**Background**

Many households like to follow the weather at home: is the pressure rising or falling, how warm is the room, how damp is it? We want a wall barometer with a thermometer and a hygrometer, read at a glance on one round face. The owner sets it once against the local weather report. Each day he marks the pressure, and later he sees how far it has moved.

We make small household instruments and expect to sell 50,000 a year. Assembly is by hand at benches, and we have no printing line.

**Goals**

- Pressure from at least 29 to 31 inHg, temperature from at least -20 to 120 °F, humidity from at least 10 to 90%.
- A change of 1 hPa moves the pressure indication by at least 2.5 mm.
- Once set, pressure stays within 5 hPa of the report in rooms from 10 to 30 °C.
- Temperature within 2 K and humidity within 5 points over the whole of each scale.
- The owner can correct all three readings with a small screwdriver, in homes from sea level to 1,000 m.
- The daily mark stays where it is put.

**Constraints**

- At most 200 mm across, and 35 mm from the wall to the foremost point.
- At most 300 g, hung on one 3.5 mm wall screw with a head of up to 7 mm.
- Ten years without upkeep: nothing to charge, refill or replace.
- It must survive air freight, at pressures down to 750 hPa.
- Works cost of no more than 12 dollars.

**Design reasoning**

**What has to move, and how far**

1. **An evacuated metal capsule senses the pressure.** A mercury column stands 760 mm high, against a limit of 200 mm. An electronic sensor needs a battery, which is upkeep. A capsule needs neither, but it moves only tenths of a millimetre, so the design turns on magnifying that movement without play or friction.

2. **The three scales share one face, 180 mm across.** Three equal dials side by side could be only 66 mm each. Even with 29 to 31 inHg (68 hPa) spread over 270 degrees, 1 hPa would move a 33 mm pointer by 33 x 4.0 x pi/180 = 2.3 mm, short of the 2.5 asked. Here the pressure scale runs round the rim, and the two small scales sit 36 mm below and 36 mm to either side of the centre. That limits the pressure scale to 220 degrees, for 28.8 to 31.2 inHg (81 hPa). One hPa is then 2.7 degrees, and 64.5 mm x 2.7 x pi/180 = 3.0 mm at the pointer's tip.

**From 0.16 mm to 220 degrees**

3. **The capsule is its own spring.** Two corrugated diaphragms of 0.25 mm phosphor bronze, 48 mm across, are welded at the rim. The air presses on each with 1,810 mm² x 0.101 MPa = 183 N. An outside spring would have to carry much of that, and would be one more piece to buy and adjust. I estimate a stroke of 0.165 mm over the scale, and 360 MPa against a yield of 600, both to be tested.

4. **Two levers fold the path back to the centre.** One lever with a 29 mm long arm would need a short arm of only 2.1 mm, and would end far from the pointer's axis. Instead, the primary lever is hinged 30 mm to one side, rests on the capsule at its middle and carries the secondary lever's pivot 30 mm to the other side. The secondary lever rocks on a post 4 mm from that pivot and reaches back to the centre. The gain is 56/30 x 29/4 = 13.5. The post slides 0.6 mm each way, which changes the gain from 11.6 to 16.1 and so absorbs capsules of 0.19 to 0.14 mm stroke.

5. **A helical ramp turns the pointer.** A toothed sector would need a pinion with a pitch circle of 3.6 mm round, or 1.15 mm across: with ten teeth, a module of 0.11. It would also have to turn the movement through a right angle. An acetal drum with a ramp of 3.6 mm lead does both jobs. The lever's tip bears 1 mm from the axis, where the ramp climbs at 30 degrees. At the drum's rim it would climb at only 18, so the ramp falls 5 degrees outward to keep the contact at the tip's end.

6. **Play is cut by milling and taken up by springs.** At a radius of 1 mm, 0.12 mm of side play is 7 degrees of pointer, or 2.5 hPa. Both levers' guides and seats are therefore milled after casting or moulding: 0.08 mm of play in the guides, 0.1 mm in the seats. A hairspring wound 1.25 turns (7.85 rad x 0.0005 = 0.004 N mm, falling to 0.002 at the upper stop) holds the ramp against the tip. One wire spring keeps both levers seated.

**Three readings the owner can correct**

7. **A screw shifts the whole capsule.** It is M4 x 0.35 and moves 0.35 mm toward the wall, worth 0.35/0.165 x 81 = 172 hPa, and 0.24 mm the other way. A leaf spring under its flange takes up the thread's play. One hPa is only about 2 degrees of the screw, so setting needs a steady hand.

8. **Spirals turn the small pointers directly.** A 100 mm hair would lengthen by about 2.5 mm and need a drum and a return spring. A spiral of foil and salted paper needs neither, and a bimetal spiral of the same shape serves the thermometer. Each sits in a carrier that is turned from behind and held by the friction of an O-ring.

**Mark, window and case**

9. **The mark is a pointer on a knob through the lens.** A spring washer gives about 8 N mm of friction. The pointer's weight pulls with only about 0.01 N mm.

10. **The lens is a dome.** It rises 10 mm from rim to crown, so only the middle is deep enough for the stacked pointers. A flat pane at that height would need a skirt about 10 mm deeper. The reference pointer is bent down 6 degrees to follow the dome.

11. **The bezel closes the case without screws.** Its skirt, of 0.61 mm aluminium, is rolled over the back's flange and clamps lens, spacer and dial. This saves cost and weight.

12. **The scales are engraved.** Without printing, ticks and figures are cut 0.3 mm deep through the paint of a 0.61 mm aluminium sheet.

**Making the pieces**

- Bezel: drawn from sheet, window pierced afterwards, polished. Its bends are kept wide.
- Back, spacer, carriers (ABS) and lens (acrylic): moulded, with even walls and draft.
- Dial: engraved and cut out of painted sheet by laser.
- Diaphragms: blanked from foil, pressed and stress relieved.
- Support, fulcrum, primary lever: die-cast zinc. Secondary lever: moulded glass-filled PBT. Milled seats are open and wide enough for a small cutter.
- Drum: moulded over the turned stainless spindle. The ramp stays open toward the dial, so a plain tool releases it.
- Pointers, bridge, stop ring, leaf spring, spring washer: stamped. Wire spring: bent.
- Hubs, bushes, adjusting screw: cold headed. Knob, shafts: turned brass.
- Bought: both spirals, hairspring, O-rings, nylon washer, five tapping screws.

**Assembly**

1. Solder the adjusting screw to one diaphragm, then weld the capsule in vacuum and gauge its height.
2. Fit fulcrum, leaf spring and capsule to the support; lock the stop ring on the screw.
3. Build drum and bridge into the primary lever, seat it, wind the hairspring, then add the secondary lever and wire spring.
4. Set the span between two known pressures and screw the movement to the back.
5. Fit O-rings, carriers, and shafts with their spirals; cement the spirals' ends to the pegs.
6. Lower the dial over three pegs; funnels in its bushes catch the shafts.
7. Press on the small pointers. Press on the pressure pointer at 127 degrees, with the adjusting screw right out and the levers on their stop.
8. Add the spacer and the lens with its knob, and roll the bezel shut. Leave the adjusting screw right out for the journey.

**Check against the brief**

- Scales: met in range, with 28.8 to 31.2 inHg (29 to 31 asked), -40 to 140 °F (-20 to 120) and 0 to 100% (10 to 90).
- Movement per hPa: met, 3.0 mm against 2.5.
- Pressure within 5 hPa: missed. I estimate a drift of 0.37 hPa per K, so 7.4 hPa if it is set at 10 °C and read at 30 °C, plus up to 2.5 hPa after a knock. I leave out temperature compensation for cost. That must change: a bimetal strip under the primary lever's nose has to take back the whole 7.4 hPa, so that 5 - 2.5 = 2.5 hPa are left for errors in my estimates; its size needs trials.
- Temperature and humidity: missed at the ends, until a trial of both scales shows otherwise. On round pegs the spirals' eyes could swivel; I estimate 3.6 K low at 140 °F and 7 points low at the wet end. The pegs are therefore flat, and the spirals' ends are folded round them and cemented. What error that leaves has still to be found.
- Correction to 1,000 m: to be tested. About 114 hPa is needed for the height, and 17 more because the pointer, as pressed on, shows 996 hPa with the capsule as drawn at 1,013. That makes 131, and 172 is there as drawn, but a stiffer capsule stands higher and uses up part of that. At 0.14 mm stroke it stands about 0.025 x 1013/81 = 0.31 mm higher and leaves 0.04 mm of the screw, where 0.14 x 131/81 = 0.23 is needed. At 0.19 mm stroke it stands 0.31 mm lower, and the screw can raise it by only 0.24, too little at sea level. So each capsule is gauged at 1,013 hPa, and rejected if it stands over 0.04 mm higher or 0.24 mm lower than drawn. At 0.19 mm stroke, 0.04 + 0.19 x 131/81 = 0.35 mm is then the screw's whole reach, with no margin on estimated strokes. Before release the boss under the leaf spring must be lowered for more travel, or the upper limit of 0.04 mm cut. Of capsules that differ in stiffness alone, those of 0.162 to 0.184 mm stroke pass; how many that rejects needs a trial.
- One small screwdriver for all three: met. The pressure screw takes a 3 mm blade. A slot in the rims of the carriers' hollow spigots would need one about 6 mm wide, so two ribs across each hollow, 0.8 mm apart, take the 3 mm blade too.
- Mark stays put: met by calculation, with 8 N mm of friction against 0.01 N mm from the pointer's weight.
- Size: met, 180 mm across (limit 200) and 31.7 mm deep over the knob (limit 35).
- Mass: met, 230 g against 300.
- Wall screw: met, with an 8 mm keyhole entry for the 7 mm head and a 4 mm slot for the 3.5 mm screw.
- Ten years: to be tested, for creep and leaks of the capsule, ageing of the salted paper and the cement, and wear of the ramp.
- Air freight: met, as each barometer is shipped with the adjusting screw right out. At 750 hPa the capsule swells by about 263 x 0.165/81 = 0.54 mm, and the bridge has only 0.49 mm to the dial; the screw adds 0.35 mm, which makes 0.84. A capsule of 0.19 mm stroke that stands 0.04 mm high needs 263 x 0.19/81 + 0.04 = 0.66.
- Cost: not shown. Pieces, tools, vacuum welding, laser and bench time must be costed against the 12 dollars. The rolled bezel and direct spirals serve it; the bimetal strip, rejected capsules and engraved figures add to it.

Other trade-offs:

- With ticks alone, values would have to be counted off, so the laser engraves figures by the wider ticks, for reading at a glance. Between whole inches they give only the tenths.
- The pressure pointer stands 5.3 mm off the dial, so it must be read square on.
- The reference pointer's root is only 0.6 mm from the lens.
- Gate marks on the rims of back, lens and spacer are trimmed flush, as the skirt is 0.29 mm away.
- The support's die shuts without draft at the hooks' windows and will wear there.
- The wire spring's force and the levers' play need trials.

To the buyer: the model you see next doesn't have the bimetal strip yet. The strip, the trial of both small scales and the open points on height, ten years and cost hold up its release, because each one serves something you asked for.

design.py (build123d, millimetres) builds the pieces and their assembly, and ends with product, the parts list, where each made piece names the folder of its shop programs. Its other words: bodies: what moves as one, the first standing still; joins: how the copies of a body hold; joints: a tree, each at 0 in the pose drawn; holds_by: the pair that keeps a setting, or hand, or load; flexible: thin and springy; stops: copies that meet at the end of a range; followers: pushed along until they touch; springs: their two ends; order: each copy with the way it comes from, and how far; show: about six seconds of the product at work; stands: false if it is held, hung or bolted down; mounted: what a wall, door or bench holds; bends: pressed aside as the other moves; yearly: how many are made in a year; spec: the ratings, loads, sizes and flows of such a product; turn: leaves its place by turning. Part 1 of 2:

FILE: design.py
"""Wall barometer with thermometer and hygrometer. In each piece z points from the wall to the viewer, y up."""
from math import cos, degrees, hypot, pi, radians, sqrt, tan

from build123d import *


# Case. Names that end in _Z are heights from the wall.
RADIUS, DEPTH, DRAFT, PLAY = 90, 28, 1, 0.1
BEZEL_T, LENS_T, DIAL_T, HAND_T = 0.61, 2, 0.61, 0.3  # thicknesses
BEZEL_Z, WINDOW_R, DOME_R = 19.8, 84, 83.5
CORNER_R, LIP_R = 2, 8  # the bezel's outer corner, and the sweep of its lip
ROLL_R, ROLL_W = 1.3, 2.4  # skirt rolled over the back's flange
LIP_Z = BEZEL_Z - LIP_R + sqrt((LIP_R - BEZEL_T) ** 2 - (RADIUS - CORNER_R - WINDOW_R) ** 2)
INNER_R, DIAL_R, LENS_HOLE = 89.1, 88.8, 2.7  # rims inside the skirt, and the hole under the knob
DOME_SPHERE = (DOME_R**2 + (DEPTH - LIP_Z) ** 2) / (2 * (DEPTH - LIP_Z))
WALL, THIN, FLOOR_R, FLANGE_Z = 1.5, 1.2, 83, 8.3  # moulded walls, and the back
KEYHOLE_Y, KEYHOLE_D, KEYHOLE_W, KEYHOLE_L = 62, 8, 4, 8  # for a 3.5 mm wall screw
VENTS, KEYS, KEY_R, KEY_D, KEY_H = 12, 3, 87.3, 2, 4.5  # air slots, and pegs that guide the dial over the shafts and key it

# Dial. Angles run clockwise from the top.
DIAL_Z, DIAL_HOLE, TICK_DEPTH = 11.4, 3.5, 0.3
LEDGE_Z = DIAL_Z - DIAL_T
BARO_SWEEP, BARO_SPAN = 220, 2.4  # 28.8 to 31.2 inHg
SUB_SWEEP, SUB_AT = 270, {"thermo": (-36, -36), "hygro": (36, -36)}
READS = {"baro": -53, "reference": 24, "thermo": 50, "hygro": -10}
LINES = [(0, 2), (1, 1), (1, -1), (0, -2), (-1, -1), (-1, 1), (0, 0)]  # middles of a figure's straight strokes, in quarters of its height
FIGURES = dict(zip("0123456789-", ("012345", "12", "01346", "01236", "1256", "02356", "023456", "012", "0123456", "012356", "6")))

# Pointers, hubs and knob
HAND_Z, SMALL_HAND_Z = DIAL_Z + 5.3, DIAL_Z + 2
HAND_L, SMALL_HAND_L, REFERENCE_L, EYE_D = 64.5, 18, 61, 6
REFERENCE_BEND, REFERENCE_ROOT, BEND_R = 6, 4, 1  # it dips to follow the dome
SEAT_D, PEEN_D, PEEN_H, PIPE_D = 3, 3.6, 0.25, 2.2  # staked seats of hubs and bushes
PIN_D, BEARING_D = 1, 1.2  # spindle and shafts, and the shafts' bearings
TAPER, TAPER_LEAD, HUB_BORE = 0.1, 0.25, 0.96  # hubs wedge on 1 in 10 tapers with about 5 N; scatter only shifts their height
CAP_H, BUSH_H, FUNNEL = 0.9, 0.7, 0.7  # a funnel behind each bush finds the shaft's tip
# Head diameter and height, grip, length behind the sheet; the bore's mouth, depth and taper
PRESSURE_HUB = (5, CAP_H, HAND_T, 4.3, HUB_BORE, 2.6, TAPER)
SMALL_HUB = (4.2, CAP_H, HAND_T, 0.8, HUB_BORE, 2, TAPER)
BUSH = (5.6, BUSH_H, DIAL_T, PEEN_H, BEARING_D, BUSH_H + DIAL_T + PEEN_H, 0, FUNNEL)
KNOB_D, KNOB_H, KNOB_BEVEL, NECK_D, NECK_H, KNURLS, KNURL_H = 7.8, 2.4, 0.3, 6, 0.5, 30, 0.25
STEM_D, RIVET_D, RIVET_HEAD, WASHER_T = 2.5, 1.8, (2.8, 0.4), 0.5
WASHER_D, WASHER_HOLE, WASHER_GAP = 6, 2.7, 0.6  # the spring washer is squeezed into this gap
BOW_D, BOW_T, BOW_R, BOW_ANGLE, BOW_PRELOAD = 8, 0.15, 3, 14, 7  # 0.24 higher when free: about 7 N, and 8 N mm at the knob
STEM_L = WASHER_T + LENS_T + WASHER_GAP
REFERENCE_OUTLINE = (1, 0.7, 5, RIVET_D)  # widths at root and tip, eye, hole

# Barometer movement
SUPPORT_R, SUPPORT_Z, EAR_Y, EAR_Z = 34, (0.5, 1.7), 39.5, 6.8  # its floor lies free in an opening of the back
BAND_W, BAND_Z, POCKET_Z = 10, 2.5, 1.8  # a band stiffens the floor under the levers, and roofs the pockets behind the screws
CAPSULE_R, FOIL, SEAM_Z, CENTRE_H = 24, 0.25, 4.45, 0.45  # the diaphragms meet at SEAM_Z
DISH_H, FLAT_R, WAVE, CREST, TROUGH = 0.15, 6, 2.8, 1.3, 0.4  # the dish in the middle centres the adjusting screw's flange
WAVE_RADII = [0.3, 0.55, *[2] * 6, 1]
CROWN = 0.82  # a diaphragm is pressed so much higher; 1013 hPa spring it in to its drawn shape
ZERO_D, ZERO_PITCH, ZERO_L, ZERO_FLANGE, ZERO_SLOT = 4, 0.35, 3.2, (6, 0.3), (0.6, 0.8)  # M4 x 0.35, slot for a 3 mm blade
STOP_D, STOP_T, STOP_BACK = 7, 0.91, 0.15  # a ring, screwed just past its chamfer and locked there, makes it captive
ZERO_Z, BOSS_D, BOSS_Z = SEAM_Z - CENTRE_H, 6, 3.1
STOP_Z = ZERO_Z - ZERO_FLANGE[1] - ZERO_L + STOP_BACK
LOCK_T, LOCK_W, LOCK_TOP, LOCK_END, LOCK_R, LOCK_PRELOAD = 0.25, 10, 3, 11, 1, 4.5  # 0.6 higher when free: 6 N lock the screw and take up its play
LOCK_Z = ZERO_Z - ZERO_FLANGE[1] - LOCK_T
LOCK_DROP = LOCK_Z - SUPPORT_Z[1]
ZERO_TRAVEL = (BOSS_Z - LOCK_Z, POCKET_Z - STOP_Z - STOP_T)  # out till the leaf lies on the boss, in till the ring meets it: +172 to -118 hPa
ARM, POST_X, SADDLE_X, TIP_X = 30, 26, 28.5, 1  # the levers' pivots lie at -ARM and +ARM, the capsule midway: 2 to 1
GAIN = (ARM + POST_X) / ARM * (ARM - TIP_X) / (ARM - POST_X)  # 13.5: the capsule's 0.165 over 81 hPa turn the pointer about 220 degrees
SPAN_TRAVEL = 0.6  # the fulcrum slides so far each way: gain 11.6 to 16.1, for capsules of 0.19 to 0.14 stroke
FULCRUM_L, FULCRUM_W, FULCRUM_H, FULCRUM_SCREW_X, POST_R = 5.6, 4, 2.8, 3, 0.5
SMALL_SCREW, SMALL_PILOT, SMALL_HOLE = 1.4, 1.2, 1.5
PIVOT_Z, PIVOT_D, PIVOT_L, SEAT_Y, SEAT_W = 6.8, 1.2, 17.6, 7.4, 2.5
GUIDE_PLAY, TONGUE_W, TONGUE_X, REST_Z = 0.08, 2, (ARM + 2.5, ARM + 3.8), 5.7  # the primary lever's tongue runs in a notch, and can rest in it
ROCK_Z = 7.8  # post, saddle, seats and tip lie in this plane, so that the secondary lever rolls and doesn't rub
ROCKER_D, ROCKER_W, ROCKER_T, ROCKER_END, TIP_D = 1, 1.3, 0.9, 2.4, 0.8  # its trunnions, its thin end, its tip
ROCKER_Z = ROCK_Z + ROCKER_D / 2
# Both sides of each guide and seat are milled, in one set-up a piece. Lands on the trunnions carry the parting line, and are milled to width
STOCK, MILL_R, PIVOT_FLATS, ROCKER_FLATS, LAND_L, LAND_H = 0.3, 0.6, 1.4, 1.2, 0.8, 0.4
RELIEF_X, NOTCH_X = TONGUE_X[0] + 0.35, TONGUE_X[1] + MILL_R + PLAY  # the tongue's flanks begin, and the notch ends, clear of the cutter's radius
RAIL_Y, RAIL_W, RAIL_Z = 4.4, 1.4, (6.1, 8.8)
CAGE_Y, CAGE_Z, CAGE_W, CAGE_FLOOR, SILL_X, SILL_Z = 6.2, (5.9, 10), 5.2, 0.65, 4.6, 6.7
SLIM_X = SILL_X + THIN + 0.4  # up to here the secondary lever's flanks are parallel
PIVOT_LAND_Y, ROCKER_LAND_Y = SEAT_Y, RAIL_Y + RAIL_W - LAND_L  # where the lands begin
BRIDGE_T, BRIDGE_TOP, BRIDGE_END, SPINDLE_HOLE = 0.3, 2.6, 8.2, 1.05
BRIDGE_SCREW_X, DOWEL_X = 1, -1.3  # each foot has a screw and a dowel as thick as the spindle
BRIDGE_DROP = CAGE_Z[1] - RAIL_Z[1]  # its feet are dropped, to keep the screws off the dial
SPINDLE_Z, FOOT_D, FOOT_L, FOOT_HOLE, POINT_D = 5.3, 0.56, 0.8, 0.6, 0.3  # the spindle's rear journal stands in a drilled hole
FOOT_DEPTH = CAGE_Z[0] - SPINDLE_Z - (FOOT_HOLE - POINT_D) / 2 / tan(radians(59))
SPINDLE_L, SPINDLE_TAPER = 9.1, HAND_Z - PRESSURE_HUB[3] - TAPER_LEAD - SPINDLE_Z
DRUM_D, DRUM_BASE, LEAD, RAMP = 3.6, 0.45, 3.6, (-100, 240)  # the ramp winds anticlockwise toward the dial, in degrees from the tip
RAMP_FALL = 5  # it falls toward the rim, so that the rocking tip always bears with its end, where the ramp is steep
DRUM_Z = SPINDLE_Z + FOOT_L
RAMP_Z = ROCK_Z - TIP_D / 2 * hypot(1, LEAD / (2 * pi * TIP_X))  # under the tip, where its lead angle is 30 degrees
WIRE_D, WIRE_R, WIRE_PRELOAD = 1, 3, 20  # bent so many degrees further than it sits: 1.1 N on the saddle
WIRE_Z = ROCK_Z + WIRE_D / 2
HOOK_X, HOOK_Y, HOOK_W, HOOK_LIP, TAIL_Y = -10, 25, 3, 0.9, 6.6
# Strip thickness and width, and its arcs as radius and degrees (a straight as length and 0). It is drawn as fitted, wound 1.25 turns
# tighter than it is free: 0.002 to 0.004 N mm clockwise keep the ramp on the tip. Its end is folded round a flat peg, so it can't swivel, and cemented
HAIR_T, HAIR_PEG, HAIR_GRIP, HAIR_Z, COLLET_D, COLLET_H = 0.028, 0.8, 1.2, 6.2, 3.9, 0.35
HAIRSPRING = (HAIR_T, 0.2, [(COLLET_D / 2, 270), *[(2.05 + 0.14 * i, 180) for i in range(9)], (3.6, 180),
                            (HAIR_GRIP, 0), ((HAIR_PEG + HAIR_T) / 2, -180), (HAIR_GRIP, 0)])

# Thermometer and hygrometer
SPIGOT_D, SPIGOT_L, CARRIER_R, CARRIER_Z, PEG_T, PEG_GRIP = 7.2, 3.5, 12.5, 4, 1.2, 2
BLADE_GAP, BLADE_RIB = 0.8, 1  # two ribs across the spigot's hollow take the same 3 mm blade as the adjusting screw
RING_D, CORD, GLAND_D, GLAND_L = 7, 1.5, 9.6, 2.5  # O-ring 7 x 1.5, squeezed by a fifth: it keeps the carrier's setting
ENTRY_L, ENTRY_ANGLE, ENTRY_R = 0.9, 20, 0.2  # rounded lead-ins for the O-ring on gland and spigot (ISO 3601-2)
ENTRY_W = ENTRY_L * tan(radians(ENTRY_ANGLE))
STRIP_T, SPIRAL_Z, SHAFT_D, SHAFT_BEVEL = 0.1, 6.6, 2.4, 0.3
# 165 mm turn 270 degrees: bimetal in 100 K, and 0.03 foil under 0.07 paper as this swells by 0.3%. The layer that swells lies outside
# Its end is folded round a flat peg, so it can't swivel, and cemented
SPIRAL = (STRIP_T, 2.5, [(1.27, 270), *[(2.25 + 0.5 * i, 180) for i in range(11)],
                         (PEG_GRIP, 0), ((PEG_T + STRIP_T) / 2, -180), (PEG_GRIP, 0)])
SHAFT_FOOT, SHAFT_BODY = 2.2, 4.3  # the body ends 0.45 short of the bush's funnel
SHAFT_Z = CARRIER_Z + SHAFT_FOOT
SHAFT_L, SHAFT_TAPER = SMALL_HAND_Z + HAND_T + CAP_H - SHAFT_Z, SMALL_HAND_Z - SMALL_HUB[3] - TAPER_LEAD - SHAFT_Z

UP = (Align.CENTER, Align.CENTER, Align.MIN)
DOWN = (Align.CENTER, Align.CENTER, Align.MAX)


def make_bezel():
    foot = FLANGE_Z - BEZEL_T
    with BuildPart() as bezel:
        with BuildSketch(Plane.XZ):
            with BuildLine():
                skirt = FilletPolyline((RADIUS - ROLL_W, foot), (RADIUS, foot), (RADIUS, BEZEL_Z - CORNER_R), radius=ROLL_R)
                corner = JernArc(skirt @ 1, (0, 1), CORNER_R, 90)
                JernArc(corner @ 1, (-1, 0), LIP_R, 45)
                offset(amount=BEZEL_T, side=Side.LEFT)
            make_face()
            split(bisect_by=Plane.YZ.offset(WINDOW_R))
        revolve(axis=Axis.Z)
    return bezel.part


def make_lens():
    with BuildPart() as lens:
        with BuildSketch(Plane.XZ) as section:
            with BuildLine():
                RadiusArc((0, DEPTH), (DOME_R, LIP_Z), DOME_SPHERE)
                Polyline((DOME_R, LIP_Z), (INNER_R - 0.03, LIP_Z), (INNER_R, LIP_Z - LENS_T), (DOME_R, LIP_Z - LENS_T))
                RadiusArc((0, DEPTH - LENS_T), (DOME_R, LIP_Z - LENS_T), DOME_SPHERE)
                Line((0, DEPTH), (0, DEPTH - LENS_T))
            make_face()
            fillet(section.vertices().filter_by_position(Axis.X, DOME_R, DOME_R), 2)
        revolve(axis=Axis.Z)
        Hole(LENS_HOLE / 2, DEPTH)
    return lens.part


def make_spacer():
    high = LIP_Z - LENS_T - DIAL_Z
    with BuildPart() as spacer:
        with BuildSketch(Plane.XZ) as section:
            Polygon((DOME_R, 0), (DOME_R + WALL, 0), (DOME_R + WALL + 0.1, high - WALL), (INNER_R, high - WALL), (INNER_R - 0.03, high),
                    (DOME_R + 0.5, high), (DOME_R + 0.45, high - WALL), (DOME_R + 0.1, high - WALL - 0.4), align=None)
            fillet(section.vertices().sort_by_distance((DOME_R + WALL, high - WALL))[0], WALL / 2)
        revolve(axis=Axis.Z)
    return spacer.part


BACK_INSIDE = [(DOME_R + 0.3, LEDGE_Z), (FLOOR_R - THIN, WALL), (0, WALL)]


def make_back():
    with BuildPart() as back:
        with BuildSketch(Plane.XZ) as section:
            root, top = (DOME_R + WALL, FLANGE_Z), FLANGE_Z + WALL
            Polygon((0, 0), (FLOOR_R, 0), root, (INNER_R, FLANGE_Z), (INNER_R, top), (root[0] + 0.3, top), (root[0] + 0.2, LEDGE_Z), *BACK_INSIDE, align=None)
            for corner, radius in ((FLOOR_R, 0), 1.5 * WALL), (BACK_INSIDE[1], WALL / 2), (root, WALL / 2), ((root[0], top), 0.5), ((INNER_R, FLANGE_Z), ROLL_R - BEZEL_T):
                fillet(section.vertices().sort_by_distance(corner)[0], radius)
        revolve(axis=Axis.Z)
        with Locations((0, 0, top)), PolarLocations(KEY_R, KEYS, 90):
            Cone(KEY_D / 2, KEY_D / 2 - PLAY, KEY_H, align=UP)
        with BuildSketch(Plane.XY.offset(EAR_Z)):  # bosses for the movement
            with GridLocations(0, 2 * EAR_Y, 1, 2):
                Circle(2.3)
        extrude(amount=WALL - EAR_Z, taper=-DRAFT)
        with Locations(*SUB_AT.values()):  # sockets for the coil carriers
            Cylinder(GLAND_D / 2 + THIN, CARRIER_Z, align=UP)
        fillet([e for e in back.edges().filter_by_position(Axis.Z, WALL, WALL) if e.radius < GLAND_D], 0.5)
        with Locations((0, 0, EAR_Z)), GridLocations(0, 2 * EAR_Y, 1, 2):
            Hole(0.85, EAR_Z - 0.9)
        with Locations((0, 0, CARRIER_Z)), Locations(*SUB_AT.values()):
            CounterBoreHole(SPIGOT_D / 2 + PLAY, GLAND_D / 2, GLAND_L)
            Cone(GLAND_D / 2, GLAND_D / 2 + ENTRY_W, ENTRY_L, align=DOWN, mode=Mode.SUBTRACT)
        fillet(back.faces(Select.LAST).filter_by(GeomType.CONE).edges().filter_by(GeomType.CIRCLE), ENTRY_R)
        with BuildSketch():
            Circle(SUPPORT_R + THIN + 0.6)  # opening for the movement
            with Locations((0, KEYHOLE_Y)):
                Circle(KEYHOLE_D / 2)
            with Locations((0, KEYHOLE_Y + KEYHOLE_L / 2)):
                SlotCenterToCenter(KEYHOLE_L, KEYHOLE_W, rotation=90)
            with PolarLocations(FLOOR_R, VENTS, 180 / VENTS):  # the vents run round the corner, so the wall can't shut them
                RectangleRounded(12, 4, 1.5)
        extrude(amount=2 * WALL, mode=Mode.SUBTRACT)
    return back.part


def ticks():
    """Each tick as (centre of its scale, angle, inner radius, outer radius, width)."""
    per_inch = BARO_SWEEP / BARO_SPAN
    for i in range(-60, 61):  # 0.02 inHg
        yield (0, 0), i * 0.02 * per_inch, 64.5 if i % 5 else 63, 68, 0.3 if i % 5 else 0.45 if i % 50 else 0.9
    for mm in range(733, 792):  # 1 mmHg
        yield (0, 0), (mm / 25.4 - 30) * per_inch, 55 if mm % 10 == 5 else 60, 61.5, 0.3 if mm % 10 else 0.75
    for centre, steps in zip(SUB_AT.values(), (90, 100)):  # 2 F from -40, 1% from 0
        for i in range(steps + 1):
            yield centre, SUB_SWEEP * (i / steps - 0.5), 17.5, 19.5 if i % 5 else 20.5, 0.3 if i % 10 else 0.45


def figures():
    """The strokes of all figures, as faces. The figures stand upright by the wider ticks."""
    per_inch = BARO_SWEEP / BARO_SPAN
    marks = [((0, 0), (i / 10 - 30) * per_inch, 74, i % 10 or i // 10, 3 if i % 10 else 5) for i in range(288, 313, 2)]  # whole inches, and tenths
    marks += [((0, 0), (mm / 25.4 - 30) * per_inch, 56, mm, 2.4) for mm in range(740, 800, 10)]
    for centre, first, step, steps in zip(SUB_AT.values(), (-40, 0), (2, 1), (90, 100)):
        marks += [(centre, SUB_SWEEP * (i / steps - 0.5), 13.6, first + step * i, 2.4) for i in range(0, steps + 1, 10)]
    for centre, angle, radius, value, high in marks:
        unit, text = high / 4, str(value)
        place = Pos(centre) * Rot(Z=-angle) * Pos(0, radius) * Rot(Z=angle)
        for n, figure in enumerate(text):
            shift = 3.4 * (n - (len(text) - 1) / 2)
            for x, y in [LINES[int(line)] for line in FIGURES[figure]]:
                wide, tall = (0.5, 2.5) if x else (2.5, 0.5)
                yield place * Pos(unit * (x + shift), unit * y) * Face.make_rect(unit * wide, unit * tall)


def make_dial():
    with BuildPart() as dial:
        with BuildSketch():
            Circle(DIAL_R)
            Circle(DIAL_HOLE / 2, mode=Mode.SUBTRACT)
            with Locations(*SUB_AT.values()):
                Circle(SEAT_D / 2, mode=Mode.SUBTRACT)
            with PolarLocations(KEY_R + 1.5, KEYS, 90):  # notches, deep enough for the back to shrink
                SlotCenterToCenter(4, KEY_D + 2 * PLAY, mode=Mode.SUBTRACT)
        extrude(amount=-DIAL_T)
        with BuildSketch():
            add([Pos(centre) * Rot(Z=-angle) * Pos(0, (inner + outer) / 2) * Face.make_rect(wide, outer - inner)
                 for centre, angle, inner, outer, wide in ticks()])
            add([*figures()])
        extrude(amount=-TICK_DEPTH, mode=Mode.SUBTRACT)
    return dial.part


def make_pressure_pointer():
    with BuildPart() as pointer:
        with BuildSketch() as outline:
            with Locations((0, -32.2)):  # the crescent balances the arrow
                Circle(4.6)
            with Locations((0, -35.8)):
                Circle(4, mode=Mode.SUBTRACT)
            fillet(outline.vertices().group_by(Axis.Y)[0], 0.25)
            half = [(0.85, -29), (0.55, 0), (0.35, 48.7), (1.6, 48.2), (0.8, 50.4), (0.35, 53), (0.3, HAND_L)]
            Polygon(*half, *[(-x, y) for x, y in reversed(half)], align=None)
            fillet(outline.vertices().group_by(Axis.Y)[-1] + outline.vertices().filter_by_position(Axis.Y, 48, 48.5), 0.2)
            Circle(EYE_D / 2)
            Circle(SEAT_D / 2, mode=Mode.SUBTRACT)
        extrude(amount=HAND_T)
    return pointer.part


def needle(length, root, tip, eye, hole):
    with BuildSketch() as outline:
        Polygon((root / 2, 0), (tip / 2, length), (-tip / 2, length), (-root / 2, 0), align=None)
        fillet(outline.vertices().group_by(Axis.Y)[-1], 0.2)
        Circle(eye / 2)
        Circle(hole / 2, mode=Mode.SUBTRACT)
    return outline.sketch


def make_small_pointer():
    with BuildPart() as pointer:
        extrude(needle(SMALL_HAND_L, 0.9, 0.6, EYE_D, SEAT_D), HAND_T)
    return pointer.part


def make_reference_pointer():
    with BuildPart() as pointer:
        with BuildSketch(Plane.YZ):
            with BuildLine():
                dip = REFERENCE_L * tan(radians(REFERENCE_BEND))
                FilletPolyline((-EYE_D, 0), (REFERENCE_ROOT, 0), (REFERENCE_ROOT + REFERENCE_L, -dip), radius=BEND_R)
                offset(amount=HAND_T, side=Side.LEFT)
            make_face()
        extrude(amount=EYE_D, both=True)
        extrude(needle(REFERENCE_L, *REFERENCE_OUTLINE), 10, both=True, mode=Mode.INTERSECT)
    return pointer.part

def staked(head_d, head_h, grip, pipe_l, bore, depth, taper, funnel=0):
    """A hub or bush: its head stands on z = 0, and its seat is peened over behind a sheet of thickness grip."""
    with BuildPart() as hub:
        Cylinder(head_d / 2, head_h, align=UP)
        fillet(hub.edges().group_by(Axis.Z)[-1], 0.25)
        Cylinder(SEAT_D / 2, grip, align=DOWN)
        with Locations((0, 0, -grip)):
            Cylinder(PEEN_D / 2, PEEN_H, align=DOWN)
            Cylinder(PIPE_D / 2, pipe_l, align=DOWN)
        with BuildSketch(Plane.XZ), Locations((0, -grip - pipe_l)):
            mouth = [(bore / 2 + funnel, 0)] if funnel else []
            Polygon((0, 0), *mouth, (bore / 2, funnel), ((bore - taper * depth) / 2, depth), (0, depth), align=None)
        revolve(axis=Axis.Z, mode=Mode.SUBTRACT)
    return hub.part


def make_pressure_hub():
    return staked(*PRESSURE_HUB)


def make_small_hub():
    return staked(*SMALL_HUB)


def make_bush():
    return staked(*BUSH)


def make_knob():
    top, rim = NECK_H + KNOB_H, KNOB_D / 2
    with BuildPart() as knob:
        with BuildSketch(Plane.XZ):
            Polygon((0, top + KNOB_BEVEL), (rim - KNOB_BEVEL, top), (rim, top - KNOB_BEVEL), (rim, NECK_H), (NECK_D / 2, NECK_H),
                    (NECK_D / 2, 0), (STEM_D / 2, 0), (STEM_D / 2, -STEM_L), (0, -STEM_L), align=None)
        revolve(axis=Axis.Z)
        with Locations((0, 0, -STEM_L)):
            Cylinder(RIVET_D / 2, HAND_T, align=DOWN)
        with Locations((0, 0, -STEM_L - HAND_T)):  # peened over the reference pointer
            Cylinder(RIVET_HEAD[0] / 2, RIVET_HEAD[1], align=DOWN)
        with BuildSketch(Plane.XY.offset(NECK_H)):  # straight knurl
            with PolarLocations(rim, KNURLS):
                RegularPolygon(KNURL_H, 4)
        extrude(amount=KNOB_H, mode=Mode.SUBTRACT)
    return knob.part

def make_support(milled=True):
    (rear, floor), rim, lean, outer = SUPPORT_Z, EAR_Z + WALL, EAR_Z * tan(radians(DRAFT)), SUPPORT_R + THIN
    with BuildPart() as support:
        with BuildSketch(Plane.XZ) as section:  # cup
            Polygon((0, rear), (outer, rear), (outer + lean, EAR_Z), (outer + lean, rim), (SUPPORT_R + lean, rim), (SUPPORT_R, floor), (0, floor), align=None)
            fillet(section.vertices().sort_by_distance((SUPPORT_R, floor))[0], THIN / 2)
            fillet(section.vertices().sort_by_distance((outer, rear))[0], 1.5 * THIN)
        revolve(axis=Axis.Z)
        with BuildSketch(Plane.XY.offset(EAR_Z)):  # ears
            SlotCenterToCenter(2 * EAR_Y, 7, rotation=90)
            Circle(SUPPORT_R + THIN / 2, mode=Mode.SUBTRACT)
            with GridLocations(0, 2 * EAR_Y, 1, 2):
                Circle(1.2, mode=Mode.SUBTRACT)
        extrude(amount=WALL)
        with Locations((0, 0, floor)):  # band, boss for the adjusting screw, and guides for the fulcrum
            Box(2 * SUPPORT_R, BAND_W, BAND_Z - floor, align=UP)
            Cylinder(BOSS_D / 2, BOSS_Z - floor, align=UP)
            with Locations((POST_X + FULCRUM_SCREW_X, 0)), GridLocations(0, FULCRUM_W + PLAY + THIN, 1, 2):
                Box(FULCRUM_L, THIN, BAND_Z + 0.8 - floor, align=UP)
        with BuildSketch(Plane.XY.offset(floor)):  # blocks for the primary lever's seats, and for its tongue
            with Locations((-ARM - 0.8, 0)), GridLocations(0, 2 * SEAT_Y + SEAT_W, 1, 2):
                Rectangle(5.4, SEAT_W)
            with Locations((TONGUE_X[0] + 1.2, 0)):
                Rectangle(1.8, TONGUE_W + 2 * THIN)
        extrude(amount=rim - floor, taper=2 * DRAFT)
        if milled:  # seats and notch
            extrude(seat(-ARM, PIVOT_Z - PIVOT_D / 2, PIVOT_FLATS, PIVOT_L + 2 * PLAY), rim, mode=Mode.SUBTRACT)
            with BuildSketch(Plane.XY.offset(REST_Z)), Locations((NOTCH_X, 0)):
                RectangleRounded(NOTCH_X - ARM, TONGUE_W + GUIDE_PLAY, MILL_R, align=(Align.MAX, Align.CENTER))
            extrude(amount=rim - REST_Z, mode=Mode.SUBTRACT)
        with BuildSketch(Plane.YZ.offset(HOOK_X)):  # hooks: the wire spring pulls itself up into a groove behind a lip
            stem, lip, roof = HOOK_Y + WIRE_D / 2 + PLAY, HOOK_Y - WIRE_D / 2 - PLAY, WIRE_Z + WIRE_D / 2
            Polygon((stem + PLAY, floor), (stem + 1.8, floor), (stem + 1.5, roof + THIN), (lip, roof + THIN), (lip - HOOK_LIP, roof + 0.3),
                    (lip - HOOK_LIP, WIRE_Z), (lip - PLAY, WIRE_Z), (lip, roof), (stem, roof), align=None)
            mirror(about=Plane.YZ)
        extrude(amount=HOOK_W / 2, both=True)
        extrude(hook_windows(), floor, mode=Mode.SUBTRACT)
        with BuildSketch(Plane.XY.offset(POCKET_Z)):  # pockets for the stop ring and for the head of the fulcrum's screw
            Circle(STOP_D / 2 + 0.4)
            with Locations((POST_X + FULCRUM_SCREW_X, 0)):
                SlotCenterToCenter(2 * SPAN_TRAVEL, 3.4)
        extrude(amount=-POCKET_Z, mode=Mode.SUBTRACT)
        with BuildSketch(), Locations((POST_X + FULCRUM_SCREW_X, 0)):
            SlotOverall(SMALL_SCREW + 2 * SPAN_TRAVEL, SMALL_HOLE)
        extrude(amount=BAND_Z, mode=Mode.SUBTRACT)
        with Locations((0, 0, BOSS_Z)):
            CounterSinkHole(ZERO_D / 2, ZERO_D / 2 + PLAY, BOSS_Z, 90)
    return support.part


def hook_windows():
    """The openings in the support's floor through which the die forms the undersides of the hooks."""
    low, high = HOOK_Y - WIRE_D / 2 - PLAY - HOOK_LIP, HOOK_Y + WIRE_D / 2 + 2 * PLAY
    with BuildSketch() as windows, Locations((HOOK_X, 0)), GridLocations(0, low + high, 1, 2):
        Rectangle(HOOK_W, high - low)
    return windows.sketch


def seat(x, z, flats, length):
    """The bottom of the open seats for a pair of trunnions. It is flat, so no knock leaves a trunnion perched on a slope."""
    with BuildSketch(Plane.XY.offset(z)) as slot, Locations((x, 0)):
        RectangleRounded(flats + PLAY, length, MILL_R)
    return slot.sketch


def lands(x, y, z, flats):
    """The lands on a pair of trunnions whose axis lies at x, z, from y outward."""
    with BuildPart() as pair, Locations((x, 0, z)), GridLocations(0, 2 * y + LAND_L, 1, 2):
        Box(flats, LAND_L, LAND_H)
    return pair.part


def make_fulcrum():  # the secondary lever rocks on its post
    top = ROCK_Z - POST_R - BAND_Z
    with BuildPart() as fulcrum:
        with BuildSketch(), Locations((FULCRUM_L / 2 - THIN / 2 - PLAY, 0)):
            Rectangle(FULCRUM_L, FULCRUM_W)
        extrude(amount=FULCRUM_H, taper=DRAFT)
        with BuildSketch(Plane.XZ):
            Polygon((-THIN / 2, 0), (THIN / 2, 0), (POST_R, top), (-POST_R, top), align=None)
            with Locations((0, top)):
                Circle(POST_R)
        extrude(amount=1, both=True)
        with Locations((FULCRUM_SCREW_X, 0, FULCRUM_H)):
            Hole(SMALL_PILOT / 2, FULCRUM_H)
    return fulcrum.part


def diaphragm_line(crown=0):
    land, dish = CENTRE_H + DISH_H, ZERO_FLANGE[0] / 2 + PLAY
    middle = [(0, CENTRE_H + crown), (dish, CENTRE_H + crown), (dish + 2 * DISH_H, land + crown)]
    waves = [land, CREST, TROUGH, CREST, TROUGH, CREST, FOIL]
    return [*middle, *[(FLAT_R + WAVE * i, z + crown * cos(pi * i / 12) ** 2) for i, z in enumerate(waves)], (CAPSULE_R, FOIL)]


def make_diaphragm(crown=0):  # its waves are the measuring spring
    with BuildPart() as diaphragm:
        with BuildSketch(Plane.XZ):
            with BuildLine():
                FilletPolyline(*diaphragm_line(crown), radius=WAVE_RADII)
                offset(amount=FOIL, side=Side.RIGHT)
            make_face()
        revolve(axis=Axis.Z)
    return diaphragm.part


def make_adjusting_screw():
    with BuildPart() as screw:
        Cylinder(ZERO_FLANGE[0] / 2, ZERO_FLANGE[1], align=DOWN)
        Cylinder(ZERO_D / 2, ZERO_FLANGE[1] + ZERO_L, align=DOWN)
        chamfer(screw.edges().group_by(Axis.Z)[0], 0.2)
        with Locations((0, 0, -ZERO_FLANGE[1] - ZERO_L)):
            Box(ZERO_D, *ZERO_SLOT, align=UP, mode=Mode.SUBTRACT)
    return screw.part


def make_stop_ring():
    return make_ring(STOP_D, ZERO_D, STOP_T)


def make_primary_lever(milled=True):
    outer, high, nose = RAIL_Y + RAIL_W, RAIL_Z[1] - RAIL_Z[0], SEAM_Z + CENTRE_H
    with BuildPart() as lever:
        with BuildSketch(Plane.XY.offset(RAIL_Z[0])):  # two rails and their end bars
            with Locations((0.7, 0)):
                RectangleRounded(2 * ARM + 3.6, 2 * outer, 0.6)
        extrude(amount=high, taper=DRAFT)
        with BuildSketch(Plane.XY.offset(RAIL_Z[0])):  # pads for the bridge, and the tongue
            with Locations(((BRIDGE_SCREW_X + DOWEL_X) / 2, 0)), GridLocations(0, 2 * CAGE_Y, 1, 2):
                SlotCenterToCenter(BRIDGE_SCREW_X - DOWEL_X, 3.2)
            with Locations((TONGUE_X[1] - 1, 0)):
                Rectangle(2, TONGUE_W + 2 * STOCK)
        extrude(amount=high, taper=DRAFT)
        with BuildSketch(Plane.XY.offset(RAIL_Z[1])):
            with Locations((0.9, 0)):
                RectangleRounded(2 * ARM + 0.8, 2 * RAIL_Y + 0.2, 0.6)
        extrude(amount=-high, taper=2 * DRAFT, mode=Mode.SUBTRACT)
        with Locations((-ARM, 0, PIVOT_Z)):
            Cylinder(PIVOT_D / 2, PIVOT_L, rotation=(90, 0, 0))
        ends = lever.edges().group_by(Axis.Y)
        fillet(ends[0] + ends[-1], PIVOT_D / 2 - PLAY)  # the trunnions' ends clear the seats' round corners
        add(lands(-ARM, PIVOT_LAND_Y, PIVOT_Z, PIVOT_FLATS if milled else PIVOT_FLATS + 2 * STOCK))
        with BuildSketch(Plane.XZ):  # the wire spring crosses the rails here
            with Locations((POST_X - 0.7, ROCK_Z + 0.6)):
                Trapezoid(6, 2, 85, rotation=180)
        extrude(amount=TAIL_Y, both=True, mode=Mode.SUBTRACT)
        with BuildSketch(Plane.XY.offset(RAIL_Z[0])):  # floor of the cage
            Circle(outer - PLAY)
        extrude(amount=CAGE_Z[0] - CAGE_FLOOR - RAIL_Z[0], taper=2 * DRAFT)
        add(cage_room(), mode=Mode.SUBTRACT)
        with Locations((0, 0, CAGE_Z[0])):  # the nose that lies on the capsule
            Cylinder(CAGE_Z[0] - nose, 4, arc_size=180, rotation=(-90, 0, 0), align=(Align.CENTER, Align.MIN, Align.CENTER))
        with BuildSketch(Plane.XY.offset(CAGE_Z[0])), Locations((spiral_line(HAIRSPRING)[1].X, HAIR_GRIP / 2)):  # peg for the hairspring
            SlotCenterToCenter(HAIR_GRIP, HAIR_PEG, rotation=90)
        extrude(amount=THIN)
        with Locations((0, 0, CAGE_Z[0] - FOOT_DEPTH)):  # bearing of the spindle's foot, with the drill's point
            Cylinder(FOOT_HOLE / 2, FOOT_DEPTH, align=UP, mode=Mode.SUBTRACT)
            Cone(0, FOOT_HOLE / 2, FOOT_HOLE / 2 / tan(radians(59)), align=DOWN, mode=Mode.SUBTRACT)
        with BuildSketch(Plane.XY.offset(RAIL_Z[0])):  # cheeks that guide the secondary lever's end, and the sill that stops it
            with Locations((SILL_X + THIN / 2, 0)):
                Rectangle(THIN, 2 * RAIL_Y + THIN)
        extrude(amount=CAGE_Z[1] - RAIL_Z[0], taper=DRAFT)
        if milled:  # between the cheeks, the secondary lever's seats, and the tongue's flanks
            with Locations((SILL_X + THIN / 2, 0, SILL_Z)):
                Box(2 * THIN, ROCKER_W + GUIDE_PLAY, CAGE_Z[1] - SILL_Z, align=UP, mode=Mode.SUBTRACT)
            extrude(seat(ARM, ROCK_Z, ROCKER_FLATS, 2 * TAIL_Y), high, mode=Mode.SUBTRACT)
            with BuildSketch(Plane.XY.offset(RAIL_Z[0])), Locations((RELIEF_X + 1, 0)), GridLocations(0, TONGUE_W + 2 * MILL_R, 1, 2):
                SlotCenterToCenter(2, 2 * MILL_R)
            extrude(amount=high, mode=Mode.SUBTRACT)
        with Locations((0, CAGE_Y, RAIL_Z[1]), (0, -CAGE_Y, RAIL_Z[1])):  # screw holes and dowels for the bridge
            with Locations((BRIDGE_SCREW_X, 0)):
                Hole(SMALL_PILOT / 2, RAIL_Z[1])
            with Locations((DOWEL_X, 0)):
                Cylinder(PIN_D / 2, 2 * BRIDGE_T, align=UP)
    return lever.part


def cage_room():
    """The room over the cage's floor, in which the hairspring breathes."""
    return Pos(SILL_X, 0, CAGE_Z[0]) * Box(3 * SILL_X, 2 * RAIL_Y, 1, align=(Align.MAX, Align.CENTER, Align.MIN), mode=Mode.PRIVATE)


def make_secondary_lever():  # z = 0 is the rocking plane
    thin, end, bar, keel = SLIM_X, ARM + 0.8, 1.1, 1.3
    with BuildPart() as lever:
        with BuildSketch(Plane.XZ):
            Polygon((ROCKER_END, -ROCKER_T / 2), (thin, -ROCKER_T / 2), (POST_X - 3, 0), (POST_X + 1.2, 0), (POST_X + 1.6, -keel), (ARM, -keel), (end, 0),
                    (end, bar), (SADDLE_X, bar), (SADDLE_X - 1, 1.8), (18, 1.8), (thin, ROCKER_T / 2), (ROCKER_END, ROCKER_T / 2), align=None)
            with Locations((SADDLE_X, WIRE_D / 2 + PLAY + 1)):  # saddle for the wire spring
                SlotCenterToCenter(2, WIRE_D + 2 * PLAY, rotation=90, mode=Mode.SUBTRACT)
        extrude(amount=ROCKER_W, both=True)
        with BuildSketch():  # it narrows toward the tip
            half = [(ARM + 1, ROCKER_W), (2 * thin, ROCKER_W), (thin, ROCKER_W / 2), (0, ROCKER_W / 2)]
            Polygon(*half, *[(x, -y) for x, y in reversed(half)], align=None)
        extrude(amount=2, both=True, mode=Mode.INTERSECT)
        with Locations((ARM, 0)):  # cross bar and trunnions
            Box(2 * (end - ARM), 2 * RAIL_Y - PLAY, bar, align=UP)
        with Locations((ARM, 0, ROCKER_D / 2)):
            Cylinder(ROCKER_D / 2, 2 * (RAIL_Y + RAIL_W), rotation=(90, 0, 0))
        add(lands(ARM, ROCKER_LAND_Y, ROCKER_D / 2, ROCKER_FLATS))
        with Locations((TIP_X, 0)):
            Cylinder(TIP_D / 2, 2, rotation=(0, 90, 0), align=UP)
    return lever.part


def tapered_end(start, length):
    """The end of a spindle's profile, on which a hub wedges."""
    return [(PIN_D / 2, start), ((PIN_D - TAPER * (length - start)) / 2, length), (0, length)]


def make_spindle():
    with BuildPart() as spindle:
        with BuildSketch(Plane.XZ):
            Polygon((0, 0), (POINT_D / 2, 0), (FOOT_D / 2, (FOOT_D - POINT_D) / 2), (FOOT_D / 2, FOOT_L), (PIN_D / 2, FOOT_L),
                    *tapered_end(SPINDLE_TAPER, SPINDLE_L), align=None)
        revolve(axis=Axis.Z)
    return spindle.part


def make_drum():  # its ramp is open toward the dial, so it leaves a plain mould
    low, high = (RAMP_Z - DRUM_Z + LEAD * angle / 360 for angle in RAMP)
    inner, outer, foot = PIN_D / 4, PIN_D / 4 + DRUM_D / 2, low - high + DRUM_BASE - PLAY
    with BuildPart() as ramp:
        with BuildSketch(Plane.XZ):
            Polygon((inner, foot), (outer, foot), *[(r, low - (r - TIP_X) * tan(radians(RAMP_FALL))) for r in (outer, inner)], align=None)
        sweep(path=Edge.make_helix(LEAD, high - low, TIP_X, (0, 0, low)), is_frenet=True)
    with BuildPart() as drum:
        with Locations((0, 0, DRUM_BASE)):
            Cone(DRUM_D / 2, DRUM_D / 2 - PLAY, LEAD, align=UP)
        add(Rot(Z=RAMP[0]) * ramp.part, mode=Mode.INTERSECT)
        Cylinder(DRUM_D / 2, DRUM_BASE, align=UP)  # seat of the hairspring's collet
        Hole(PIN_D / 2, 2 * LEAD)
    return drum.part


def arch(half, thick, radius, plan):
    """A strip bent to the line half (y, z) and its mirror image, and cut to plan."""
    with BuildPart() as strip:
        with BuildSketch(Plane.YZ):
            with BuildLine():
                FilletPolyline(*[(-y, z) for y, z in reversed(half)], *half, radius=radius)
                offset(amount=thick, side=Side.LEFT)
            make_face()
        extrude(amount=10, both=True)
        extrude(plan, 10, both=True, mode=Mode.INTERSECT)
    return strip.part


def bridge_plan(longer=0):
    with BuildSketch() as plan:
        RectangleRounded(CAGE_W, 2 * (BRIDGE_END + longer), 1.5)
        with Locations((BRIDGE_SCREW_X, 0)), GridLocations(0, 2 * (CAGE_Y + longer), 1, 2):
            Circle(SMALL_HOLE / 2, mode=Mode.SUBTRACT)
    return plan.sketch


BRIDGE_HOLES = [(0, 0, BRIDGE_T), (DOWEL_X, CAGE_Y, BRIDGE_T - BRIDGE_DROP), (DOWEL_X, -CAGE_Y, BRIDGE_T - BRIDGE_DROP)]  # bearing and dowels


def make_bridge():
    half = [(BRIDGE_TOP, 0), (BRIDGE_TOP + BRIDGE_DROP, -BRIDGE_DROP), (BRIDGE_END + 1, -BRIDGE_DROP)]
    with BuildPart() as bridge:
        add(arch(half, BRIDGE_T, [2 * BRIDGE_T, BRIDGE_T, BRIDGE_T, 2 * BRIDGE_T], bridge_plan()))
        with Locations(*BRIDGE_HOLES):
            Hole(SPINDLE_HOLE / 2, 1)
    return bridge.part


def lock_plan(longer=0):
    with BuildSketch() as plan:
        half = [(LOCK_W / 4, -LOCK_END - longer), (LOCK_W / 2, -LOCK_TOP - 1), (LOCK_W / 2, LOCK_TOP + 1), (LOCK_W / 4, LOCK_END + longer)]
        Polygon(*half, *[(-x, -y) for x, y in half], align=None)
        fillet(plan.vertices(), 1)
        Circle(ZERO_D / 2 + PLAY, mode=Mode.SUBTRACT)
    return plan.sketch


def make_lock_spring():
    return arch([(LOCK_TOP, 0), (2 * LOCK_END - LOCK_TOP, -2 * LOCK_DROP)], LOCK_T, LOCK_R, lock_plan())


def wire_corners():
    """From the tail on one trunnion, under a hook, over the saddle, and back to the other."""
    tail_z, fold = PIVOT_Z + (PIVOT_D + WIRE_D) / 2, HOOK_X - HOOK_W
    plan = [(-ARM - 1.5, TAIL_Y), (-ARM + 4, TAIL_Y), (fold - 4, HOOK_Y), (fold, HOOK_Y), (HOOK_X + 3.5, HOOK_Y), (SADDLE_X, 3)]
    half = [Vector(x, y, WIRE_Z + min(x - fold, 0) / (ARM + fold) * (WIRE_Z - tail_z)) for x, y in plan]
    return half + [Vector(p.X, -p.Y, p.Z) for p in reversed(half)]


def make_wire_spring():
    with BuildPart() as spring:
        with BuildLine() as path:
            FilletPolyline(*wire_corners(), radius=WIRE_R)
        with BuildSketch(path.wire() ^ 0):
            Circle(WIRE_D / 2)
        sweep()
    return spring.part


def spiral_line(strip):
    """The middle of a wound strip from its inner end outward, and the centre of its eye."""
    arcs = strip[2]
    with BuildLine() as line:
        point, heading = (0, -arcs[0][0]), (1, 0)
        for size, angle in arcs:
            if angle:
                edge = eye = JernArc(point, heading, size, angle)
            else:
                edge = Line(point, point + heading * size)
            point, heading = edge @ 1, edge % 1
    return line.wire(), eye.center_point


def make_spiral(strip=SPIRAL):
    (thick, wide, _), (line, _) = strip, spiral_line(strip)
    with BuildPart() as spiral:
        with BuildSketch(Plane.YZ):
            with Locations(((line @ 0).Y, wide / 2)):
                Rectangle(thick, wide)
        sweep(path=line)
    return spiral.part


HAIR_PLACE = Pos(Z=HAIR_Z + HAIRSPRING[1]) * Rot(X=180)  # seen from the dial it runs clockwise outward, so its preload closes the coils


def make_hairspring():
    with BuildPart() as hairspring:
        with Locations((0, 0, HAIR_Z + HAIRSPRING[1] - DRUM_Z)):  # its collet is split, and springs open over the drum
            add(make_ring(COLLET_D, DRUM_D - 0.08, COLLET_H, DOWN))
        with PolarLocations(COLLET_D / 2, 1, 225):
            Box(1, 0.3, 1, mode=Mode.SUBTRACT)
        add(make_spiral(HAIRSPRING))
    return hairspring.part

def make_carrier():
    _, peg = spiral_line(SPIRAL)
    with BuildPart() as carrier:
        with BuildSketch(Plane.XZ) as section:  # a cup that reaches to the dial, on a spigot that turns in the O-ring
            spigot, high = SPIGOT_D / 2, LEDGE_Z - 2 * PLAY - CARRIER_Z
            entry = (spigot - ENTRY_W, -SPIGOT_L), (spigot, ENTRY_L - SPIGOT_L)
            Polygon((BEARING_D / 2, 0), (spigot - THIN, 0), (spigot - THIN + 0.05, -SPIGOT_L), *entry, (spigot, 0), (CARRIER_R, 0),
                    (CARRIER_R - 0.1, high), (CARRIER_R - THIN + 0.1, high), (CARRIER_R - THIN, THIN), (BEARING_D / 2 + THIN, THIN),
                    (BEARING_D / 2 + THIN - PLAY, SHAFT_FOOT), (BEARING_D / 2, SHAFT_FOOT), align=None)
            for corner in (spigot - THIN, 0), (CARRIER_R - THIN, THIN):
                fillet(section.vertices().sort_by_distance(corner)[0], THIN / 2)
            for corner in entry:
                fillet(section.vertices().sort_by_distance(corner)[0], ENTRY_R)
        revolve(axis=Axis.Z)
        with BuildSketch(Plane.XY.offset(THIN)):  # three air gaps
            with PolarLocations(CARRIER_R, 3, 60):
                Rectangle(12, 12)
        extrude(amount=high, taper=-DRAFT, mode=Mode.SUBTRACT)
        with BuildSketch(), GridLocations(0, BLADE_GAP + BLADE_RIB, 1, 2):  # ribs for the screwdriver
            Rectangle(SPIGOT_D - 1.5 * THIN, BLADE_RIB)
        extrude(amount=-SPIGOT_L, taper=DRAFT)
        Cylinder(BEARING_D / 2, 0.5, align=DOWN, mode=Mode.SUBTRACT)  # keeps the ribs off the shaft's foot
        for wider, top in (0.6, SPIRAL_Z), (0, SPIRAL_Z + SPIRAL[1]):  # flat peg for the spiral's end, with a step under it
            with BuildSketch(), Locations((peg.X, PEG_GRIP / 2)):
                SlotCenterToCenter(PEG_GRIP, PEG_T + wider, rotation=90)
            extrude(amount=top - CARRIER_Z)
    return carrier.part


def make_shaft():
    with BuildPart() as shaft:
        Cylinder(SHAFT_D / 2, SHAFT_BODY, align=UP)
        chamfer(shaft.edges().filter_by(GeomType.CIRCLE), SHAFT_BEVEL)
        with BuildSketch(Plane.XZ):
            Polygon((0, -SHAFT_FOOT), (PIN_D / 2, -SHAFT_FOOT), *tapered_end(SHAFT_TAPER, SHAFT_L), align=None)
        revolve(axis=Axis.Z)
    return shaft.part


def make_spring_washer():
    rise = BOW_D * tan(radians(BOW_ANGLE / 2))
    with BuildPart() as washer:
        with BuildSketch(Plane.YZ):
            with BuildLine():
                FilletPolyline((-BOW_D, rise), (0, 0), (BOW_D, rise), radius=BOW_R + BOW_T)
                offset(amount=BOW_T, side=Side.LEFT)
            make_face()
        extrude(amount=BOW_D, both=True)
        Cylinder(BOW_D / 2, 2, mode=Mode.INTERSECT)
        Hole(WASHER_HOLE / 2, 1)
    return washer.part


def make_o_ring():
    with BuildPart() as ring:
        Torus((RING_D + CORD) / 2, CORD / 2)
    return ring.part


def make_ring(outer, hole, high, align=UP):
    with BuildPart() as ring:
        Cylinder(outer / 2, high, align=align)
        Hole(hole / 2, high)
    return ring.part


def make_tapping_screw(d, length):
    with BuildPart() as screw:
        Cylinder(0.95 * d, 0.83 * d, align=UP)
        fillet(screw.edges().group_by(Axis.Z)[-1], 0.33 * d)
        with BuildSketch(Plane.XZ):
            Polygon((0, 0), (0, -length), (0.1 * d, -length), (d / 2, 0.8 * d - length), (d / 2, 0), align=None)
        revolve(axis=Axis.Z)
        with Locations((0, 0, 0.83 * d)), PolarLocations(0, 2, 0, 180):
            Box(d, 0.2 * d, 0.45 * d, align=DOWN, mode=Mode.SUBTRACT)
    return screw.part


HUNG = Location((0, 0, RADIUS), (90, 0, 0))


def on(z, place=(0, 0), angle=0):
    """A place on the hung instrument: z from the wall, turned clockwise by angle."""
    return HUNG * Pos(*place, z) * Rot(Z=-angle)

if __name__ == "__main__":
    diaphragm, spiral, carrier, shaft, bush = make_diaphragm(), make_spiral(), make_carrier(), make_shaft(), make_bush()
    small_hub, small_pointer = make_small_hub(), make_small_pointer()
    assembly = Compound(children=[
        HUNG * make_back(),  # Back-1
        HUNG * make_support(),  # Support-1
        *[on(EAR_Z + WALL, (0, y)) * make_tapping_screw(2.2, 6.5) for y in (EAR_Y, -EAR_Y)],  # Support screw
        on(SEAM_Z) * Rot(X=180) * diaphragm,  # Diaphragm-1
        on(SEAM_Z) * diaphragm,  # Diaphragm-2
        on(ZERO_Z) * make_adjusting_screw(),  # Adjusting screw-1
        on(LOCK_Z) * make_lock_spring(),  # Lock spring-1
        on(STOP_Z) * make_stop_ring(),  # Stop ring-1
        on(BAND_Z, (POST_X, 0)) * make_fulcrum(),  # Fulcrum-1
        on(POCKET_Z, (POST_X + FULCRUM_SCREW_X, 0)) * Rot(X=180) * make_tapping_screw(SMALL_SCREW, 4),  # Fulcrum screw-1
        HUNG * make_primary_lever(),  # Primary lever-1
        on(ROCK_Z) * make_secondary_lever(),  # Secondary lever-1
        on(SPINDLE_Z) * make_spindle(),  # Spindle-1
        on(DRUM_Z) * make_drum(),  # Drum-1
        HUNG * HAIR_PLACE * make_hairspring(),  # Hairspring-1
        on(CAGE_Z[1]) * make_bridge(),  # Bridge-1
        *[on(RAIL_Z[1] + BRIDGE_T, (BRIDGE_SCREW_X, y)) * make_tapping_screw(SMALL_SCREW, 3) for y in (CAGE_Y, -CAGE_Y)],  # Bridge screw
        HUNG * make_wire_spring(),  # Wire spring-1
        *[on(CARRIER_Z - (GLAND_L + ENTRY_L) / 2, place) * make_o_ring() for place in SUB_AT.values()],  # O-ring
        *[on(CARRIER_Z, place) * carrier for place in SUB_AT.values()],  # Carrier
        *[on(SHAFT_Z, place) * shaft for place in SUB_AT.values()],  # Shaft
        on(SPIRAL_Z, SUB_AT["thermo"]) * spiral,  # Temperature spiral-1
        on(SPIRAL_Z, SUB_AT["hygro"]) * spiral,  # Humidity spiral-1
        on(DIAL_Z) * make_dial(),  # Dial-1
        *[on(DIAL_Z, place) * bush for place in SUB_AT.values()],  # Bush
        *[on(SMALL_HAND_Z + HAND_T, place) * small_hub for place in SUB_AT.values()],  # Small hub
        *[on(SMALL_HAND_Z, place, READS[name]) * small_pointer for name, place in SUB_AT.items()],  # Small pointer
        on(HAND_Z + HAND_T) * make_pressure_hub(),  # Pressure hub-1
        on(HAND_Z, angle=READS["baro"]) * make_pressure_pointer(),  # Pressure pointer-1
        on(DIAL_Z) * make_spacer(),  # Spacer-1
        HUNG * make_lens(),  # Lens-1
        on(DEPTH + WASHER_T) * make_knob(),  # Knob-1
        on(DEPTH) * make_ring(WASHER_D, WASHER_HOLE, WASHER_T),  # Nylon washer-1
        on(DEPTH - LENS_T - WASHER_GAP - 0.03) * make_spring_washer(),  # Spring washer-1
        on(DEPTH + WASHER_T - STEM_L - HAND_T, angle=READS["reference"]) * make_reference_pointer(),  # Reference pointer-1
        HUNG * make_bezel(),  # Bezel-1
    ])


def at(x, y, z):
    return [x, -z, RADIUS + y]


def wound(copy, strip, place, outer, inner):
    """A spiral whose outer end is cemented to a flat peg of the body outer, and whose inner turn is fast to the body inner."""
    eye, start = (list((place * Pos(Z=strip[1] / 2) * Pos(spiral_line(strip)[0] @ end)).position) for end in (1, 0))
    return {"copy": copy, "from": [outer, eye], "to": [inner, start]}


def made(folder, material, finish, **more):
    return {"folder": folder, "material": material, "finish": finish, **more}


def zero_thread(male, start, end):
    return [{"male": male, "d": ZERO_D, "pitch": ZERO_PITCH, "from": [0, 0, start], "to": [0, 0, end]}]


def put(*copies, side=1, **more):
    return {"put": list(copies), "from": [0, -side, 0], "travel": 30, **more}


FRONT, CLOCKWISE = [0, -1, 0], [0, 1, 0]
SWING = [(ROCK_Z + TIP_D / 2 - CAGE_Z[1]) / (ARM - TIP_X), (ROCK_Z - ROCKER_T / 2 - SILL_Z) / (ARM - SILL_X)]  # secondary lever, bridge to sill
STROKE = [a * (ARM - TIP_X) / GAIN for a in SWING]  # of the capsule, between those stops
LIFT = LEDGE_Z - PLAY - CAGE_Z[1] - BRIDGE_T  # in thin air the secondary lever leaves its post, and the bridge rises toward the dial
ZERO_TURN = [travel * 360 / ZERO_PITCH for travel in ZERO_TRAVEL]
SUBS = [(1, "thermo", "Temperature spiral-1"), (2, "hygro", "Humidity spiral-1")]

product = {
    "name": "Wall barometer with thermometer and hygrometer",
    "yearly": 50000,
    "pieces": {
        "Bezel": made("bezel", "aluminium 3003-H14", "polished aluminium", set=True),
        "Lens": made("lens", "acrylic", "clear"),
        "Spacer": made("spacer", "ABS", "black plastic"),
        "Back": made("back", "ABS", "black plastic"),
        "Dial": made("dial", "aluminium 5052-H32", "#4079d8 paint", inside="aluminium"),  # the sheet comes painted
        "Pressure pointer": made("pressure_pointer", "aluminium 5052-H32", "polished aluminium"),
        "Small pointer": made("small_pointer", "aluminium 5052-H32", "polished aluminium"),
        "Reference pointer": made("reference_pointer", "aluminium 5052-H32", "polished aluminium"),
        "Pressure hub": made("pressure_hub", "aluminium 5052-H32", "polished aluminium", set=True),  # light, as its weight is the spindle's friction
        "Small hub": made("small_hub", "brass C260", "nickel", set=True),
        "Bush": made("bush", "brass C260", "nickel", set=True),
        "Knob": made("knob", "brass C260", "nickel", set=True),
        "Support": made("support", "zinc", "zinc", threads=zero_thread(False, BOSS_Z, POCKET_Z)),
        "Fulcrum": made("fulcrum", "zinc", "zinc"),
        "Diaphragm": made("diaphragm", "phosphor bronze", "phosphor bronze", flexible=True, set=True),  # no tool sets it: the air springs it in once the capsule is shut
        "Adjusting screw": made("adjusting_screw", "brass C260", "brass", threads=zero_thread(True, -ZERO_FLANGE[1] - ZERO_PITCH, -ZERO_FLANGE[1] - ZERO_L)),
        "Stop ring": made("stop_ring", "brass C260", "brass", threads=zero_thread(False, STOP_T, 0)),
        "Primary lever": made("primary_lever", "zinc", "zinc"),
        "Secondary lever": made("secondary_lever", "PBT-GF30", "black plastic"),
        "Spindle": made("spindle", "stainless steel 303", "stainless steel"),
        "Drum": made("drum", "acetal (POM)", "white plastic"),
        "Bridge": made("bridge", "brass C260", "brass"),
        "Wire spring": made("wire_spring", "stainless spring steel 301", "stainless steel", flexible=True),
        "Carrier": made("carrier", "ABS", "black plastic"),
        "Shaft": made("shaft", "brass C360", "nickel"),
        "Spring washer": made("spring_washer", "stainless spring steel 301", "stainless steel", flexible=True),
        "Lock spring": made("lock_spring", "stainless spring steel 301", "stainless steel", flexible=True),
        "Temperature spiral": {"bought": "thermometer spiral, bimetal TM1 strip 2.5 x 0.1, outer end folded over 1.2, heat stabilised, 2.7 deg/K",
                               "material": "steel", "finish": "stainless steel", "flexible": True},
        "Humidity spiral": {"bought": "hygrometer spiral, 2.5 x 0.03 bronze foil faced with 0.07 salted paper, bare ends, outer end folded over 1.2, 2.7 deg/%RH",
                            "material": "phosphor bronze", "finish": "phosphor bronze", "flexible": True},
        "Hairspring": {"bought": "instrument hairspring with split collet, strip 0.2 x 0.028, 0.0005 N mm/rad", "material": "phosphor bronze", "finish": "phosphor bronze", "flexible": True},
        "Fulcrum screw": {"bought": "TAPPING 1.4x4"},
        "O-ring": {"bought": "ORING 7x1.5"},
        "Support screw": {"bought": "TAPPING 2.2x6.5"},
        "Bridge screw": {"bought": "TAPPING 1.4x3"},
        "Nylon washer": {"bought": "NYLON M2.5"},
    },
    "bodies": {
        "case": ["Back-1"],
        "capsule": ["Adjusting screw-1", "Diaphragm-1", "Diaphragm-2", "Stop ring-1"],
        "fulcrum": ["Fulcrum-1", "Fulcrum screw-1"],
        "primary lever": ["Primary lever-1", "Bridge-1", "Bridge screw-1", "Bridge screw-2"],
        "secondary lever": ["Secondary lever-1"],
        "pressure pointer": ["Spindle-1", "Drum-1", "Hairspring-1", "Pressure hub-1", "Pressure pointer-1"],
        "reference pointer": ["Knob-1", "Reference pointer-1"],
        **{f"{name} carrier": [f"Carrier-{n}"] for n, name, _ in SUBS},
        **{f"{name} pointer": [f"Shaft-{n}", f"Small hub-{n}", f"Small pointer-{n}", coil] for n, name, coil in SUBS},
    },
